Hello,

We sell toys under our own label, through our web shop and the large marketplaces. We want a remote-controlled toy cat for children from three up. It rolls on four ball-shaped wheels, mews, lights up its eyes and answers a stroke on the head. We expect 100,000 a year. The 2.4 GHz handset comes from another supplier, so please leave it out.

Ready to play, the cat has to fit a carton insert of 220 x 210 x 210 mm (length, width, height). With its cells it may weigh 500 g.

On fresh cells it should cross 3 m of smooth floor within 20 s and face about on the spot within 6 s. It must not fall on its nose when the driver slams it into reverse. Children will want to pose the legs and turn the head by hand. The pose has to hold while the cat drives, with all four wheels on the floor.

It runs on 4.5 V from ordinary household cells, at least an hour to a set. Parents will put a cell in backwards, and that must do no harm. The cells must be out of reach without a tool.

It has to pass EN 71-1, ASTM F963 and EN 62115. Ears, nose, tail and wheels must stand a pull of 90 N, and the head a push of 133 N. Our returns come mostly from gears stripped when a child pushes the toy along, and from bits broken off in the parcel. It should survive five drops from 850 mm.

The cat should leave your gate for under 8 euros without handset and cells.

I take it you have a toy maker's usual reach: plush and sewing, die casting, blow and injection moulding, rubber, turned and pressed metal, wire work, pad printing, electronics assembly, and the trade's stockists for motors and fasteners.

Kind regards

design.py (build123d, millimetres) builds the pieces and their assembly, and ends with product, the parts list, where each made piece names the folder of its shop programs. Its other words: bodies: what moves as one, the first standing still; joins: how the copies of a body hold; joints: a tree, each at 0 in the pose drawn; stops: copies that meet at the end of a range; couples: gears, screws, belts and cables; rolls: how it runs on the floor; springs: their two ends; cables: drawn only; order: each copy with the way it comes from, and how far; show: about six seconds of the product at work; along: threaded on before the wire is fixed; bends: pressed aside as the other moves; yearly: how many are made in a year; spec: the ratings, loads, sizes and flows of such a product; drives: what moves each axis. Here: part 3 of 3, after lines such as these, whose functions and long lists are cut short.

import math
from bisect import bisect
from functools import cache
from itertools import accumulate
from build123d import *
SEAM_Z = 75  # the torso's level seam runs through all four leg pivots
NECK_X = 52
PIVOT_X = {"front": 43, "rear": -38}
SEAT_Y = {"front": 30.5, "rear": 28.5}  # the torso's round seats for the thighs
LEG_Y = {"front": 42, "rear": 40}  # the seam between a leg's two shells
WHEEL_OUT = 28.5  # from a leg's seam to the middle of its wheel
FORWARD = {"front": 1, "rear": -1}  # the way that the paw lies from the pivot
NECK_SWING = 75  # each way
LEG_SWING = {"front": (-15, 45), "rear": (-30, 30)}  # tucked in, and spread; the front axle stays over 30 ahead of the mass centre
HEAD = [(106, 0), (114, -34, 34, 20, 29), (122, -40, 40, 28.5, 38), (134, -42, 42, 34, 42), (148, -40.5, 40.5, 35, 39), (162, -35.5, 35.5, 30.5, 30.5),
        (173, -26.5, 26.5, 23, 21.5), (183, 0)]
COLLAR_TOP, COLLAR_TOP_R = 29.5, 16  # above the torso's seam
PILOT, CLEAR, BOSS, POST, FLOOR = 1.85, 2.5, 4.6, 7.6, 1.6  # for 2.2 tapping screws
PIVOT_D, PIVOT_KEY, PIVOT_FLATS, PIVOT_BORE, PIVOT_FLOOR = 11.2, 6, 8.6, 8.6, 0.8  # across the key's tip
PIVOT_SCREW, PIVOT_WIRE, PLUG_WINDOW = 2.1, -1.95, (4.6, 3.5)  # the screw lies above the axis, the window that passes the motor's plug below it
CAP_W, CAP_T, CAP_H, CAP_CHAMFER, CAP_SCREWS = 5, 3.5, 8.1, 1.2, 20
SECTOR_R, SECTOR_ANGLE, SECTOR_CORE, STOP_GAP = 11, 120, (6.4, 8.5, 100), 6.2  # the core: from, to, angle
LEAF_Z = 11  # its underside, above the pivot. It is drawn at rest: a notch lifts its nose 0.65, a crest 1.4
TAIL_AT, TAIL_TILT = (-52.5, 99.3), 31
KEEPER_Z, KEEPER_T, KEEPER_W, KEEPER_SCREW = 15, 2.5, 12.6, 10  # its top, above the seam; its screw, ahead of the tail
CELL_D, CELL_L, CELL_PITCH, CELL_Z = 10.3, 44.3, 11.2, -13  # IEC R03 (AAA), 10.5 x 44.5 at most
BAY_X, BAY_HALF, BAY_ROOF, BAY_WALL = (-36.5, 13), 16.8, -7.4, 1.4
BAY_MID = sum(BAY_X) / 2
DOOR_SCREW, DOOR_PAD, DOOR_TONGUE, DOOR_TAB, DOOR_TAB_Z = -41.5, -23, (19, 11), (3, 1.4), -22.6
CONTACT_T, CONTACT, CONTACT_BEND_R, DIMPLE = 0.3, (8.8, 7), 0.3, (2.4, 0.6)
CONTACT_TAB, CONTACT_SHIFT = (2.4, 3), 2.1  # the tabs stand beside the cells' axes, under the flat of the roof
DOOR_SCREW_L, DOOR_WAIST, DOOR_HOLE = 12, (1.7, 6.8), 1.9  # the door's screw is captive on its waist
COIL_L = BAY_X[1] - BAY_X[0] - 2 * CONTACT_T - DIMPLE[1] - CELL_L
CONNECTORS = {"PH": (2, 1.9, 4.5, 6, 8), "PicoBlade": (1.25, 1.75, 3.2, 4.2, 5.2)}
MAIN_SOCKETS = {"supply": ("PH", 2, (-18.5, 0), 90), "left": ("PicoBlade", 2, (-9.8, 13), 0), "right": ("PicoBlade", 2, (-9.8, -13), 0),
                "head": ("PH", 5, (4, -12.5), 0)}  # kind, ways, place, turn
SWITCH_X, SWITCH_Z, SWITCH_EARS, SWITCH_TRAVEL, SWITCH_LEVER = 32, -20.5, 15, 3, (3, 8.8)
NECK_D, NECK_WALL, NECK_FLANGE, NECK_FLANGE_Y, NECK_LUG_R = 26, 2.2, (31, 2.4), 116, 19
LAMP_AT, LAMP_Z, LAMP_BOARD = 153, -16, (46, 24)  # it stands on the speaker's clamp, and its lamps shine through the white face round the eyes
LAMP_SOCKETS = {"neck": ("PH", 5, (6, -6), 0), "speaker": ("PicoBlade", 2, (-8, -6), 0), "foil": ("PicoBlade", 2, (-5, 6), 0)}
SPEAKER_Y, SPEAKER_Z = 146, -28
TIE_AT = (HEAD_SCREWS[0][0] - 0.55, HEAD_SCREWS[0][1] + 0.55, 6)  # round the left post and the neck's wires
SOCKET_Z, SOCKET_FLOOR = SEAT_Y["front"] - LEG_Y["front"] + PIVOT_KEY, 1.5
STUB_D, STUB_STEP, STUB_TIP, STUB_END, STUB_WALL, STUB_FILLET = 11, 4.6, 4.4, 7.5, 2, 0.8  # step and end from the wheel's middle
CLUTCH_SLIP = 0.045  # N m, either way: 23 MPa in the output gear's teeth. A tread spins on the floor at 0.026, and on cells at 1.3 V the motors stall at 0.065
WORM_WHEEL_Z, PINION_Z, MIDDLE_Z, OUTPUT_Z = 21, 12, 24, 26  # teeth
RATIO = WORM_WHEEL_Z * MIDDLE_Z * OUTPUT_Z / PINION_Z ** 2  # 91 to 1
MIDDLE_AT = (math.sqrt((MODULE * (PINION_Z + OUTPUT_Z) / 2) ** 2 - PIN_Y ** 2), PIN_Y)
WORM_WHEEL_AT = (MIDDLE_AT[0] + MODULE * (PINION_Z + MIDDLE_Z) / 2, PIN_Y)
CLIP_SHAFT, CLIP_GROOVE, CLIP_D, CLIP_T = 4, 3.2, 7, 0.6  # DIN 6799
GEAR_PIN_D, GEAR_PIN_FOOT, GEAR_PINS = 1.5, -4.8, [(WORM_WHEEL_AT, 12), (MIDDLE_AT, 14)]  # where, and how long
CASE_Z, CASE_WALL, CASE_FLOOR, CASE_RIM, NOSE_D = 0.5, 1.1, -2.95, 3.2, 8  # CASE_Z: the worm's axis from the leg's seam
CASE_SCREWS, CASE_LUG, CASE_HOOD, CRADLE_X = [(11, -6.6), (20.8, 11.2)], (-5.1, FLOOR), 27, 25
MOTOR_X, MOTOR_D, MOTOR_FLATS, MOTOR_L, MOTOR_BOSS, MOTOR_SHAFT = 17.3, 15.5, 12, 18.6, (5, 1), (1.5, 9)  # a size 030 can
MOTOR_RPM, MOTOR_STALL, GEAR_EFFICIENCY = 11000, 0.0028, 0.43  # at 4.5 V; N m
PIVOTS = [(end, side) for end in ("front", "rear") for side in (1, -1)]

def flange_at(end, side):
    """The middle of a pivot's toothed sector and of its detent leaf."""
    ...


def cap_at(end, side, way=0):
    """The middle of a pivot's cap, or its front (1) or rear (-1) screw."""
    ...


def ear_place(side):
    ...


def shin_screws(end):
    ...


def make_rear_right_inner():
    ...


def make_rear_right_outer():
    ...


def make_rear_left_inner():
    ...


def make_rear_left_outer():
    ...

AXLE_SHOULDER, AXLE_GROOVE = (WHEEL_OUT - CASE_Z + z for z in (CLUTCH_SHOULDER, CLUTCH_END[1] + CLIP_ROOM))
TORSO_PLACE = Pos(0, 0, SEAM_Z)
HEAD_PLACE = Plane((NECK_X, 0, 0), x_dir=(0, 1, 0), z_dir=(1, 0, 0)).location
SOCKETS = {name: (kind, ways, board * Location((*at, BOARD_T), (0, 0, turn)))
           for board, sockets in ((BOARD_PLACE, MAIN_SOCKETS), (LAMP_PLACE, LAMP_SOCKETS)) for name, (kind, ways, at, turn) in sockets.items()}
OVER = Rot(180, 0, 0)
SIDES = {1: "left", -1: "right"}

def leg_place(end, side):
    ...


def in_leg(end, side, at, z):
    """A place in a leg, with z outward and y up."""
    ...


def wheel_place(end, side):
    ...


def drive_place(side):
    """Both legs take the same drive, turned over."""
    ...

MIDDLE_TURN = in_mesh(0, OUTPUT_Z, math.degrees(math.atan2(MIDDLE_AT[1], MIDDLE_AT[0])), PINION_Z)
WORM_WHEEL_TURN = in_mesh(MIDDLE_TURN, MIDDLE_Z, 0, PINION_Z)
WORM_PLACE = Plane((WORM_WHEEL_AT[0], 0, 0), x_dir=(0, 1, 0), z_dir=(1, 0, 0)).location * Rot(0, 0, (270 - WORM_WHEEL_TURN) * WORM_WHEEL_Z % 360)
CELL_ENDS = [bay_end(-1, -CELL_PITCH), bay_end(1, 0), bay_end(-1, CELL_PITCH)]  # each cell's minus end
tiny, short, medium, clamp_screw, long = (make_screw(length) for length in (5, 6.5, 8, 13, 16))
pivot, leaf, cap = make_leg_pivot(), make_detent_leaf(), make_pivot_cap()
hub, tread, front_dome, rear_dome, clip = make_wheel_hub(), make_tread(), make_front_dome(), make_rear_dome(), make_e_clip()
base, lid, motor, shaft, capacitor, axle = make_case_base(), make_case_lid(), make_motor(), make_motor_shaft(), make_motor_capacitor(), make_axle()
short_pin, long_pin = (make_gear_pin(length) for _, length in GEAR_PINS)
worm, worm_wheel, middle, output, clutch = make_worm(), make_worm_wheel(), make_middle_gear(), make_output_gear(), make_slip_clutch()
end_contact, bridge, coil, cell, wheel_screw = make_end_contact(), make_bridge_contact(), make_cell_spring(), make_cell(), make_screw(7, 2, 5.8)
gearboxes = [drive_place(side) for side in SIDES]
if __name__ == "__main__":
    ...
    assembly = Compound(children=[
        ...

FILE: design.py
        leg_place("rear", 1) * make_rear_left_inner(),  # Rear left inner-1
        leg_place("rear", 1) * make_rear_left_outer(),  # Rear left outer-1
        leg_place("rear", -1) * make_rear_right_inner(),  # Rear right inner-1
        leg_place("rear", -1) * make_rear_right_outer(),  # Rear right outer-1
        *[in_leg(end, side, at, z - FLOOR) * OVER * medium for end, side in PIVOTS for at, z in shin_screws(end)],  # Shell screw
        *[in_leg(end, side, (0, 0), SEAT_Y[end] - LEG_Y[end]) * pivot for end, side in PIVOTS],  # Leg pivot
        *[in_leg(end, side, (0, PIVOT_SCREW), SEAT_Y[end] - LEG_Y[end] - PIVOT_FLOOR) * OVER * long for end, side in PIVOTS],  # Pivot screw
        *[TORSO_PLACE * Pos(*flange_at(end, side), LEAF_Z) * leaf for end, side in PIVOTS],  # Detent leaf
        *[TORSO_PLACE * Pos(*cap_at(end, side)) * cap for end, side in PIVOTS],  # Pivot cap
        *[TORSO_PLACE * Pos(*cap_at(end, side, way), -CAP_T) * OVER * medium for end, side in PIVOTS for way in (1, -1)],  # Shell screw
        TORSO_PLACE * Pos(TAIL_AT[0] + KEEPER_SCREW, 0, KEEPER_Z - KEEPER_T) * OVER * medium,  # Shell screw-26
        *[wheel_place(end, side) * hub for end, side in PIVOTS],  # Wheel hub
        *[wheel_place(end, side) * tread for end, side in PIVOTS],  # Tread
        *[wheel_place("front", side) * front_dome for side in SIDES],  # Front dome
        *[wheel_place("rear", side) * rear_dome for side in SIDES],  # Rear dome
        *[wheel_place("rear", side) * Pos(0, 0, STUB_END) * wheel_screw for side in SIDES],  # Wheel screw
        *[wheel_place("front", side) * clutch for side in SIDES],  # Slip clutch
        *[place * base for place in gearboxes],  # Case base
        *[place * lid for place in gearboxes],  # Case lid
        *[place * Pos(*at, FLOOR) * short for place in gearboxes for at in CASE_SCREWS],  # Short screw
        *[place * motor for place in gearboxes],  # Motor
        *[place * shaft for place in gearboxes],  # Motor shaft
        *[place * capacitor for place in gearboxes],  # Motor capacitor
        *[place * WORM_PLACE * worm for place in gearboxes],  # Worm
        *[place * Pos(*WORM_WHEEL_AT, GEAR_PIN_FOOT) * short_pin for place in gearboxes],  # Short gear pin
        *[place * Pos(*MIDDLE_AT, GEAR_PIN_FOOT) * long_pin for place in gearboxes],  # Long gear pin
        *[place * Location((*WORM_WHEEL_AT, 0), (0, 0, WORM_WHEEL_TURN)) * worm_wheel for place in gearboxes],  # Worm wheel
        *[place * Location((*MIDDLE_AT, 0), (0, 0, MIDDLE_TURN)) * middle for place in gearboxes],  # Middle gear
        *[place * output for place in gearboxes],  # Output gear
        *[wheel_place("front", side) * Pos(0, 0, CASE_Z - WHEEL_OUT) * axle for side in SIDES],  # Axle
        *[wheel_place("front", side) * Pos(0, 0, CASE_Z - WHEEL_OUT + AXLE_GROOVE) * clip for side in SIDES],  # E-clip
    ])


# ---------------------------------------------------------------- the product
def spot(place, *point):
    return [round(v, 3) for v in (place * Pos(*point)).position]


def way(place, *direction):
    return [round(b - a, 4) for a, b in zip(place.position, (place * Pos(*direction)).position)]


def copies(name, *numbers):
    return [f"{name}-{n}" for n in numbers]


def put(names, coming=None, travel=30):
    names = [names] if isinstance(names, str) else names
    return {"put": names, "from": coming, "travel": travel} if coming else {"put": names}


def group(name, *steps):
    return {"group": name, "steps": list(steps)}


def wire(d, colour, *points):
    return {"d": d, "finish": f"{colour} plastic", "through": [[body, spot(place, *at), way(place, *toward)] for body, place, at, toward in points]}


def plug_top(name, pin, out=1):
    """Where a wire leaves (out 1) or enters (-1) a plug; pin counts from 1."""
    kind, ways, place = SOCKETS[name]
    pitch, *_, mated = CONNECTORS[kind]
    return "torso" if name in MAIN_SOCKETS else "head", place, (pitch * (pin - (ways + 1) / 2), 0, mated), (0, 0, out)


def motor_wire(side, pole):
    """From the main board through the shoulder's pivot, with a slack bow on each side of it."""
    leg, x, drive = f"front {SIDES[side]} leg", PIVOT_X["front"], drive_place(side)
    return wire(0.9, "red" if pole > 0 else "blue", plug_top(SIDES[side], 1 + (pole < 0)),
                ("torso", TORSO_PLACE, (19, side * (11 + 0.6 * pole), -2.5), (1, -0.4 * side, 0)),
                ("torso", TORSO_PLACE, (36, side * (3.6 + 0.6 * pole), PIVOT_WIRE), (1, 0, 0)),
                ("torso", TORSO_PLACE, (x - 0.6 * pole, side * 10, PIVOT_WIRE), (0, side, 0)),
                (leg, TORSO_PLACE, (x - 0.6 * pole, side * (LEG_Y["front"] + SOCKET_Z + 2), PIVOT_WIRE), (0, side, 0)),
                (leg, TORSO_PLACE, (x + 1 - 2.5 * pole, side * (LEG_Y["front"] + 1), -9), (0, 0, -1)),
                (leg, drive, (MOTOR_X + MOTOR_L + 2.2, -4.5 * pole * side, 0), (-1, 0, 0)))


def neck_wire(pin, colour):
    """From the main board up through the neck, in a slack bow to the tie, and on to the lamp board."""
    beside = 0.85 * (pin - 3)
    tied = Vector(*TIE_AT[:2]) + Vector(-3.5, 3.5) + Vector(0.75, 0).rotate(Axis.Z, 72 * pin)
    return wire(0.8, colour, plug_top("head", pin),
                ("torso", TORSO_PLACE, (8, beside - 6, -3.8), (1, 0.3, 0)),
                ("torso", TORSO_PLACE, (22, beside - 5.2, -1.5), (1, 0, 0.3)),
                ("torso", TORSO_PLACE, (43, beside, 4), (1, 0, 0)),
                ("torso", TORSO_PLACE, (NECK_X, beside, 13), (0, 0, 1)),
                ("torso", TORSO_PLACE, (NECK_X, beside, COLLAR_TOP + 3), (0, 0, 1)),
                ("head", HEAD_PLACE, (beside, 126, 3), (0, 1, 0)),
                ("head", HEAD_PLACE, (10, 133 - beside, -5), (1, 0, -0.3)),
                ("head", HEAD_PLACE, (tied.X, tied.Y, TIE_AT[2] - 4), (0, 0, 1)),
                ("head", HEAD_PLACE, (tied.X, tied.Y, TIE_AT[2] + 3), (0, 0, 1)),
                ("head", HEAD_PLACE, (13 + beside, 139, 15), (-0.6, 1, 0)),
                plug_top("neck", pin, -1))


def connectors(part, names):
    """The copies of the sockets or plugs with these names."""
    numbered = {"supply": "Two-way {}-1", "head": "Five-way {}-1", "neck": "Five-way {}-2", "left": "Small {}-1", "right": "Small {}-2", "speaker": "Small {}-3", "foil": "Small {}-4"}
    return [numbered[name].format(part) for name in names]


def made(material, finish, **more):
    return {"material": material, "finish": finish, **more}


WHITE, PINK, WINE = "#f4f2f2 plastic", "#f0b4bc plastic", "#9c2c52 plastic"
UP, DOWN, AHEAD, BEHIND = [0, 0, 1], [0, 0, -1], [1, 0, 0], [-1, 0, 0]
MOTOR = f"small brushed DC motor 030, 4.5 V, {MOTOR_RPM} rpm, stall 0.8 A, knurled shaft"
SWITCH = "slide switch SPDT with mounting ears, 3 mm travel, 2 A 12 V DC"
SPEAKER = "small loudspeaker 28 x 5, 8 ohm, 0.5 W"
SPEAKER_PARTS = [f"Speaker {part}-1" for part in ("basket", "cone", "gasket", "terminals")]
LEG_SCREWS = [copies("Shell screw", *numbers) for numbers in ([12], [13], [14, 15], [16, 17])]
pieces = {
    **{name: made("ABS", PINK) for name in ("Upper shell", "Lower shell", "Battery door")},
    **{name: made("ABS", WHITE) for name in ("Face shell", "Rear head shell", "Neck", "Speaker clamp", "Wheel hub", "Front dome", "Rear dome", "Pivot cap", "Tail keeper")},
    **{f"{end.capitalize()} {SIDES[side]} {half}": made("ABS", WHITE) for end, side in PIVOTS for half in ("inner", "outer")},
    "Collar": made("ABS", WINE), "Ear left": made("TPE", WINE), "Ear right": made("TPE", WINE), "Nose": made("ABS", "black plastic"),
    "Tail": made("rubber", PINK), "Tread": made("TPE", "#f794bc plastic"),
    "Case base": made("acetal (POM)", "#c8c8c4 plastic"), "Case lid": made("acetal (POM)", "#c8c8c4 plastic"),
    **{name: made("acetal (POM)", "#eeeadc plastic") for name in ("Leg pivot", "Slip clutch", "Worm wheel", "Output gear")},
    **{name: made("PA6", "#e0d8b8 plastic") for name in ("Worm", "Middle gear")},
    "Axle": made("bolt steel 23MnB4", "nickel"), "Detent leaf": made("stainless spring steel 301", "stainless steel", flexible=True),
    "End contact": made("brass C260", "nickel", set=True), "Bridge contact": made("brass C260", "nickel", set=True), "Cell spring": made("spring steel", "nickel"),
    "Main board": made("FR4", "green"), "Lamp board": made("FR4", "green"),
}
for name, piece in pieces.items():
    piece["folder"] = name.lower().replace(" ", "_")
pieces |= {
    "Switch screw": {"bought": "TAPPING 2.2x5"}, "Short screw": {"bought": "TAPPING 2.2x6.5"}, "Shell screw": {"bought": "TAPPING 2.2x8"}, "Pivot screw": {"bought": "TAPPING 2.2x16"},
    "Clamp screw": {"bought": "TAPPING 2.2x13"}, "E-clip": {"bought": f"DIN6799 {CLIP_GROOVE}"},
    "Door screw": {"bought": f"captive tapping screw 2.2 x {DOOR_SCREW_L} with a waisted shank", "material": "steel", "finish": "zinc steel", "grams": 0.4,
                   "threads": [{"male": True, "d": 2.2, "pitch": -1, "from": [0, 0, -DOOR_WAIST[1]], "to": [0, 0, -DOOR_SCREW_L]}]},
    "Wheel screw": {"bought": "washer-head tapping screw 2 x 7, head 5.8", "material": "steel", "finish": "zinc steel", "grams": 0.35,
                    "threads": [{"male": True, "d": 2, "pitch": -0.9, "from": [0, 0, 0], "to": [0, 0, -7]}]},
    "Short gear pin": {"bought": "ISO2338 1.5x12"}, "Long gear pin": {"bought": "ISO2338 1.5x14"},
    "Cable tie": {"bought": "cable tie 2.5 x 100, nylon, 80 N", "material": "pa66", "finish": "natural white nylon", "grams": 0.15, "flexible": True},
    "Cell": {"bought": "CELL AAA", "grams": 11.5}, "Neck ring": {"bought": "ORING 26x1.5"},
    "Motor": {"bought": MOTOR, "material": "steel", "finish": "zinc steel", "grams": 10.5}, "Motor shaft": {"bought": MOTOR, "material": "steel", "finish": "steel", "grams": 0.16},
    "Motor capacitor": {"bought": "axial ceramic capacitor 100 nF 50 V", "material": "ceramic", "finish": "#d8a030 plastic", "grams": 0.03},
    "Switch body": {"bought": SWITCH, "material": "steel", "finish": "zinc steel", "grams": 0.9}, "Switch lever": {"bought": SWITCH, "material": "acetal (POM)", "finish": "black plastic", "grams": 0.15},
    "Speaker basket": {"bought": SPEAKER, "material": "zinc steel", "finish": "zinc steel", "grams": 5.2},
    "Speaker cone": {"bought": SPEAKER, "material": "paper or polyester film", "finish": "black", "grams": 0.16, "flexible": True},
    "Speaker gasket": {"bought": SPEAKER, "material": "grey board", "finish": "grey", "grams": 0.08},
    "Speaker terminals": {"bought": SPEAKER, "material": "epoxy board with solder pads", "finish": "green", "grams": 0.03},
    "Touch foil": {"bought": "self-adhesive copper foil 18 x 10", "material": "copper", "finish": "copper", "grams": 0.1},
    **{f"{name} {part}": {"bought": f"{series} {part}, {rating}", "material": "PA6", "finish": "white plastic", "grams": grams}
       for name, series, rating, grams in (("Two-way", "JST PH", "2 ways, 2 A", 0.1), ("Five-way", "JST PH", "5 ways, 2 A", 0.23), ("Small", "Molex PicoBlade", "2 ways, 1 A", 0.05)) for part in ("socket", "plug")},
}
bodies = {"torso": ["Upper shell-1", "Lower shell-1"], "switch lever": ["Switch lever-1"],
          "head": [*(f"{name}-1" for name in ("Face shell", "Rear head shell", "Ear left", "Ear right", "Nose", "Lamp board", "Touch foil", "Speaker clamp", "Cable tie")),
                   *SPEAKER_PARTS, *connectors("socket", LAMP_SOCKETS), *connectors("plug", LAMP_SOCKETS), *copies("Shell screw", 9, 10, 11), *copies("Clamp screw", 1, 2), "Short screw-3"]}
joints = [{"name": "neck", "type": "hinge", "on": "torso", "moves": "head", "at": [NECK_X, 0, NECK_FLANGE_Y], "axis": UP, "range": [-NECK_SWING, NECK_SWING], "holds_by": ["Neck ring-1", "Face shell-1"]},
          {"name": "switch", "type": "slide", "on": "torso", "moves": "switch lever", "at": spot(TORSO_PLACE, SWITCH_X, 0, SWITCH_Z), "axis": AHEAD, "range": [-SWITCH_TRAVEL, 0]}]
stops = [{"joint": "neck", "at": end, "between": ["Neck-1", "Rear head shell-1"]} for end in (-NECK_SWING, NECK_SWING)]
joins = [["Touch foil-1", "Rear head shell-1", "glue"], ["Cable tie-1", "Rear head shell-1", "tie"],
         *([name, "Lower shell-1", "stake"] for name in copies("End contact", 1, 2) + copies("Bridge contact", 1, 2)),
         *([name, board, "solder"] for board, sockets in (("Main board-1", MAIN_SOCKETS), ("Lamp board-1", LAMP_SOCKETS)) for name in connectors("socket", sockets)),
         *([plug, housing, "press"] for plug, housing in zip(connectors("plug", SOCKETS), connectors("socket", SOCKETS))),
         ["Cell spring-1", "Bridge contact-2", "solder"], ["Cell spring-2", "Bridge contact-1", "solder"], ["Cell spring-3", "End contact-2", "solder"]]
couples, drives, leg_steps, hanging = [], [], [], []
for n, (end, side) in enumerate(PIVOTS, 1):
    name, k = f"{end} {SIDES[side]}", 1 + (side < 0)
    inner, outer, swing, out, inward = f"{name.capitalize()} inner-1", f"{name.capitalize()} outer-1", f"{SIDES[side]} {'shoulder' if end == 'front' else 'hip'}", [0, side, 0], [0, -side, 0]
    dome_copy, tread_copy = f"{end.capitalize()} dome-{k}", f"Tread-{n}"
    bodies[f"{name} leg"] = [inner, outer, f"Leg pivot-{n}", f"Pivot screw-{n}", *LEG_SCREWS[n - 1]]
    bodies[f"{name} wheel"] = [f"Wheel hub-{n}", tread_copy, dome_copy]
    joints += [{"name": swing, "type": "hinge", "on": "torso", "moves": f"{name} leg", "at": [PIVOT_X[end], side * SEAT_Y[end], SEAM_Z], "axis": [0, -FORWARD[end], 0],
                "range": list(LEG_SWING[end]), "holds_by": [f"Detent leaf-{n}", f"Leg pivot-{n}"], "lifted": True},
               {"name": f"{name} wheel", "type": "hinge", "on": f"{name} leg", "moves": f"{name} wheel", "at": spot(wheel_place(end, side), 0, 0, 0), "axis": [0, 1, 0]}]
    stops += [{"joint": swing, "at": limit, "between": [f"Leg pivot-{n}", "Lower shell-1"]} for limit in LEG_SWING[end]]
    joins += [[dome_copy, f"Wheel hub-{n}", "glue"], [tread_copy, f"Wheel hub-{n}", "press"]]
    closing = [put(inner, inward), put(LEG_SCREWS[n - 1], inward), put(f"Leg pivot-{n}", inward), put(f"Pivot screw-{n}", inward)]
    hanging += [put(f"Detent leaf-{n}", DOWN), {"put": [f"@{name} limb"], "path": [[0, 0, -SECTOR_R - 2], [0, 45 * side, 0]]},
                put(f"Pivot cap-{n}", DOWN), put(copies("Shell screw", 16 + 2 * n, 17 + 2 * n), DOWN)]
    if end == "rear":
        bodies[f"{name} leg"].append(f"Wheel screw-{k}")
        leg_steps += [group(f"{name} ball", put(f"Wheel hub-{n}"), put(tread_copy, out), put(dome_copy, out)),
                      group(f"{name} limb", put(outer), *closing, put(f"@{name} ball", out, 40), put(f"Wheel screw-{k}", out))]
        continue
    place, pins, screws = drive_place(side), [f"Short gear pin-{k}", f"Long gear pin-{k}"], copies("Short screw", 2 + 2 * k, 3 + 2 * k)
    bodies[f"{name} leg"] += [f"Case base-{k}", f"Case lid-{k}", f"Motor-{k}", f"Motor capacitor-{k}", *pins, *screws]
    bodies[f"{name} wheel"] += [f"Axle-{k}", f"Output gear-{k}", f"Slip clutch-{k}", f"E-clip-{k}"]  # above CLUTCH_SLIP the hub turns on the clutch
    middle_gear, worm_gear, rotor = (f"{SIDES[side]} {part}" for part in ("middle gear", "worm wheel", "rotor"))
    bodies |= {middle_gear: [f"Middle gear-{k}"], worm_gear: [f"Worm wheel-{k}"], rotor: [f"Motor shaft-{k}", f"Worm-{k}"]}
    joints += [{"name": body, "type": "hinge", "on": f"{name} leg", "moves": body, "at": spot(place, *at), "axis": axis}
               for body, at, axis in ((middle_gear, (*MIDDLE_AT, 0), [0, 1, 0]), (worm_gear, (*WORM_WHEEL_AT, 0), [0, 1, 0]), (rotor, (MOTOR_X, 0, 0), way(place, 1, 0, 0)))]
    # The motor drives the wheel; the train is listed from the wheel back
    couples += [{"follows": middle_gear, "drive": f"{name} wheel", "ratio": -OUTPUT_Z / PINION_Z, "between": [f"Middle gear-{k}", f"Output gear-{k}"]},
                {"follows": worm_gear, "drive": middle_gear, "ratio": -MIDDLE_Z / PINION_Z, "between": [f"Worm wheel-{k}", f"Middle gear-{k}"]},
                {"follows": rotor, "drive": worm_gear, "ratio": -side * WORM_WHEEL_Z, "between": [f"Worm-{k}", f"Worm wheel-{k}"]}]
    stall = MOTOR_STALL * RATIO * GEAR_EFFICIENCY
    drives.append({"joint": f"{name} wheel", "by": [f"Motor-{k}", f"Motor shaft-{k}"], "rated": round(0.28 * stall, 3), "peak": CLUTCH_SLIP, "speed": round(6 * MOTOR_RPM / RATIO)})
    joins += [[f"Worm-{k}", f"Motor shaft-{k}", "press"], [f"Output gear-{k}", f"Axle-{k}", "press"], *([pin, f"Case base-{k}", "press"] for pin in pins),
              [f"Motor capacitor-{k}", f"Motor-{k}", "solder"]]
    leg_steps += [group(f"{name} motor", put([f"Motor-{k}", f"Motor shaft-{k}"]), put(f"Worm-{k}", way(place, -1, 0, 0)), put(f"Motor capacitor-{k}", way(place, 1, 0, 0))),
                  group(f"{name} axle", put(f"Axle-{k}"), put(f"Output gear-{k}", inward)),
                  group(f"{name} drive", put(f"Case base-{k}"), put(pins, out), put(f"@{name} motor", out), put(f"Worm wheel-{k}", out), put(f"Middle gear-{k}", out),
                        put(f"@{name} axle", out), put(f"Case lid-{k}", out, 40), put(screws, out)),
                  group(f"{name} ball", put(f"Wheel hub-{n}"), put(tread_copy, out)),
                  group(f"{name} limb", put(outer), put(f"@{name} drive", inward, 40), *closing, put(f"@{name} ball", out), put(f"Slip clutch-{k}", out),
                        {"put": [f"E-clip-{k}"], "path": [way(wheel_place(end, side), -CLIP_D, 0, 0), [0, 20 * side, 0]]}, put(dome_copy, out))]

# Supply: three AAA cells, 4.5 V, about 0.4 A running and 1.2 A with both motors stalled, through the slide switch (which stops everything) and a 1.5 A resettable fuse against shorts.
# Lips keep a reversed cell off its plus contact, and two MOSFETs side by side guard the board as well.
# 4.5 V rail: two MOSFET bridges (4 A each) drive the left and right motor through two 28 AWG wires each, by way of the shoulder pivots. The controller ramps each reversal over 0.3 s.
# Each motor has a resettable fuse of its own that holds 0.25 A and trips by 0.5 A: a stall draws 0.55 to 0.65 A, a slipping clutch 0.35 A. A voice chip with 170 s of sound drives the speaker.
# 3.0 V rail, 30 mA, from a regulator on the main board: controller and 2.4 GHz receiver. A transistor switches the two lamps, 15 mA each from 4.5 V.
# Five 30 AWG wires with a plug at each end rise through the neck to the lamp board: 4.5 V, the lamps' switched return, touch and the speaker's pair. Foil and speaker plug in there.
# Only the supply's pair goes to the lower shell. Its loops let that shell hang 45 below its place while the plug goes in.
TAB_X, TAB_Y, TAB_Z = BAY_X[1] - BAY_MID - CONTACT_TAB[1], CELL_PITCH - CONTACT_SHIFT, BAY_ROOF + BAY_WALL + CONTACT_T + 0.5
cables = [
    wire(1.1, "red", ("torso", TORSO_PLACE, (BAY_MID + TAB_X, -TAB_Y, TAB_Z), (1, 0, 0)), ("torso", TORSO_PLACE, (26, -4, -6), (1, 0.7, 0)),
         ("torso", TORSO_PLACE, (SWITCH_X, 0, SWITCH_Z + 8), (0, 0, -1))),
    wire(1.1, "red", plug_top("supply", 1), ("torso", TORSO_PLACE, (19, -2, -13), (0, -0.2, -1)), ("torso", TORSO_PLACE, (20, -8, -19), (0.3, -1, 0)),
         ("torso", TORSO_PLACE, (24, -12, -13), (0.5, 0, 1)), ("torso", TORSO_PLACE, (32, -5, -6), (0.7, 1, 0)), ("torso", TORSO_PLACE, (SWITCH_X + 3, 0, SWITCH_Z + 8), (0, 0, -1))),
    wire(1.1, "black", plug_top("supply", 2), ("torso", TORSO_PLACE, (19, 2, -13), (0, 0.2, -1)), ("torso", TORSO_PLACE, (22, 8, -19), (1, 0.8, 0)),
         ("torso", TORSO_PLACE, (25, 9, -11), (-0.2, -0.2, 1)), ("torso", TORSO_PLACE, (13, 6, -3.8), (-1, 0, 0)), ("torso", TORSO_PLACE, (BAY_MID - TAB_X, TAB_Y, TAB_Z), (-1, 0, 0))),
    *(motor_wire(side, pole) for side in SIDES for pole in (1, -1)),
    *(neck_wire(pin, colour) for pin, colour in enumerate(("red", "blue", "green", "yellow", "yellow"), 1)),
    *(wire(0.9, "yellow", plug_top("speaker", pin), ("head", HEAD_PLACE, (beside - 5, 141, -3), (0.5, -1, 0)), ("head", HEAD_PLACE, (beside, 137, LAMP_Z + 3), (0, 0, -1)),
           ("head", HEAD_PLACE, (beside, SPEAKER_Y - 9, SPEAKER_Z + 3.9), (0, 0, -1))) for pin, beside in ((1, -1.4), (2, 1.4))),
    wire(0.9, "green", plug_top("foil", 1), ("head", HEAD_PLACE, (-7, 166, -2), (-0.1, 1, 0)), ("head", HEAD_PLACE, (-7, 179.4, -4), (0, 1, 0))),
]
order = [
    *leg_steps,
    group("neck", put("Neck-1"), put("Neck ring-1", DOWN)),
    group("face", put("Face shell-1"), put("Nose-1", AHEAD), put("Short screw-3", BEHIND, 50)),
    group("lamps", put("Lamp board-1"), put(connectors("socket", LAMP_SOCKETS), AHEAD)),
    group("skull", put("Rear head shell-1"), {"put": ["Touch foil-1"], "path": [[0, 0, -1], [30, 0, 0]]}, put(SPEAKER_PARTS, AHEAD, 55), put("Speaker clamp-1", AHEAD, 55),
          put("@lamps", AHEAD, 55), put(copies("Clamp screw", 1, 2), AHEAD, 55), put("@neck", AHEAD, 45), put(connectors("plug", LAMP_SOCKETS), AHEAD, 45),
          {"put": ["Cable tie-1"], "in_place": "tied"}, put(["Ear left-1", "Ear right-1"], AHEAD, 40), put("@face", AHEAD, 40), put(copies("Shell screw", 9, 10, 11), BEHIND, 70)),
    group("board", put("Main board-1"), put(connectors("socket", MAIN_SOCKETS), DOWN)),
    *(group(f"contact {k}", put(plate), put(f"Cell spring-{k}", toward)) for k, plate, toward in ((1, "Bridge contact-2", AHEAD), (2, "Bridge contact-1", BEHIND), (3, "End contact-2", AHEAD))),
    group("belly", put("Lower shell-1"), put("End contact-1", DOWN), *(put(f"@contact {k}", DOWN) for k in (1, 2, 3)), put(["Switch body-1", "Switch lever-1"], UP, 35),
          put(copies("Switch screw", 1, 2), UP)),
    put("Upper shell-1"), put("Tail-1", UP), {"put": ["Tail keeper-1"], "path": [[15, 0, 0], [0, 0, -30]]}, put("Shell screw-26", DOWN),
    put("Collar-1", UP), put("@skull", UP), put(copies("Shell screw", 7, 8), DOWN), put("@board", DOWN), put(copies("Short screw", 1, 2), DOWN),
    *hanging, put(connectors("plug", MAIN_SOCKETS), DOWN),
    put("@belly", DOWN, 90), put(copies("Shell screw", 1, 2, 3, 4, 5, 6), DOWN, 40), put(copies("Cell", 1, 2, 3), DOWN),
    {"put": ["Battery door-1"], "turn": {"at": spot(TORSO_PLACE, BAY_X[1], 0, DOOR_TAB_Z), "axis": [0, 1, 0], "angle": -7}, "path": [[-2.2, 0, -0.3], [0, 0, -30]]}, put("Door screw-1", DOWN),
]
product = {
    "name": "Remote-controlled toy cat",
    "yearly": 100000,
    "pieces": pieces, "bodies": bodies, "joins": joins, "joints": joints, "stops": stops, "couples": couples, "drives": drives,
    "bends": [[f"Detent leaf-{n}", f"Leg pivot-{n}"] for n in (1, 2, 3, 4)],
    "springs": [{"copy": f"Cell spring-{k}", "from": ["torso", spot(place, 0, 0, CONTACT_T)], "to": ["torso", spot(place, 0, 0, CONTACT_T + COIL_L)]} for k, place in enumerate(CELL_ENDS, 1)],
    "rolls": {"along": AHEAD, "wheels": [[f"{end} {SIDES[side]} wheel", f"Tread-{n}"] for n, (end, side) in enumerate(PIVOTS, 1)]},
    "cables": cables, "order": order,
    "show": [{"light": True, "seconds": 0.3}, {"move": {"roll": 200, "neck": 60}, "seconds": 1.5}, {"move": {"neck": -60}, "seconds": 1}, {"move": {"roll": 0, "neck": 0}, "seconds": 1.4},
             {"move": {"left shoulder": 30, "right hip": 15}, "seconds": 0.7}, {"move": {"left shoulder": 0, "right hip": 0, "right shoulder": 30, "left hip": 15}, "seconds": 0.7},
             {"move": {"right shoulder": 0, "left hip": 0}, "seconds": 0.6}],
    "spec": {"grams": 450, "size": [None, 175, 190], "volts": 4.5, "run_hours": 1,
             "loads": [*({"on": copy, "newtons": 90, "way": pull} for copy, pull in (("Nose-1", AHEAD), ("Tail-1", UP), ("Tail-1", [0, 1, 0]), ("Wheel hub-1", [0, 1, 0]),
                                                                                   ("Ear left-1", way(HEAD_PLACE * ear_place(1), 0, 1, 0)))),
                       {"on": "Face shell-1", "newtons": 133, "way": DOWN, "at": spot(HEAD_PLACE, 0, HEAD[-1][0], 1)}]},
}
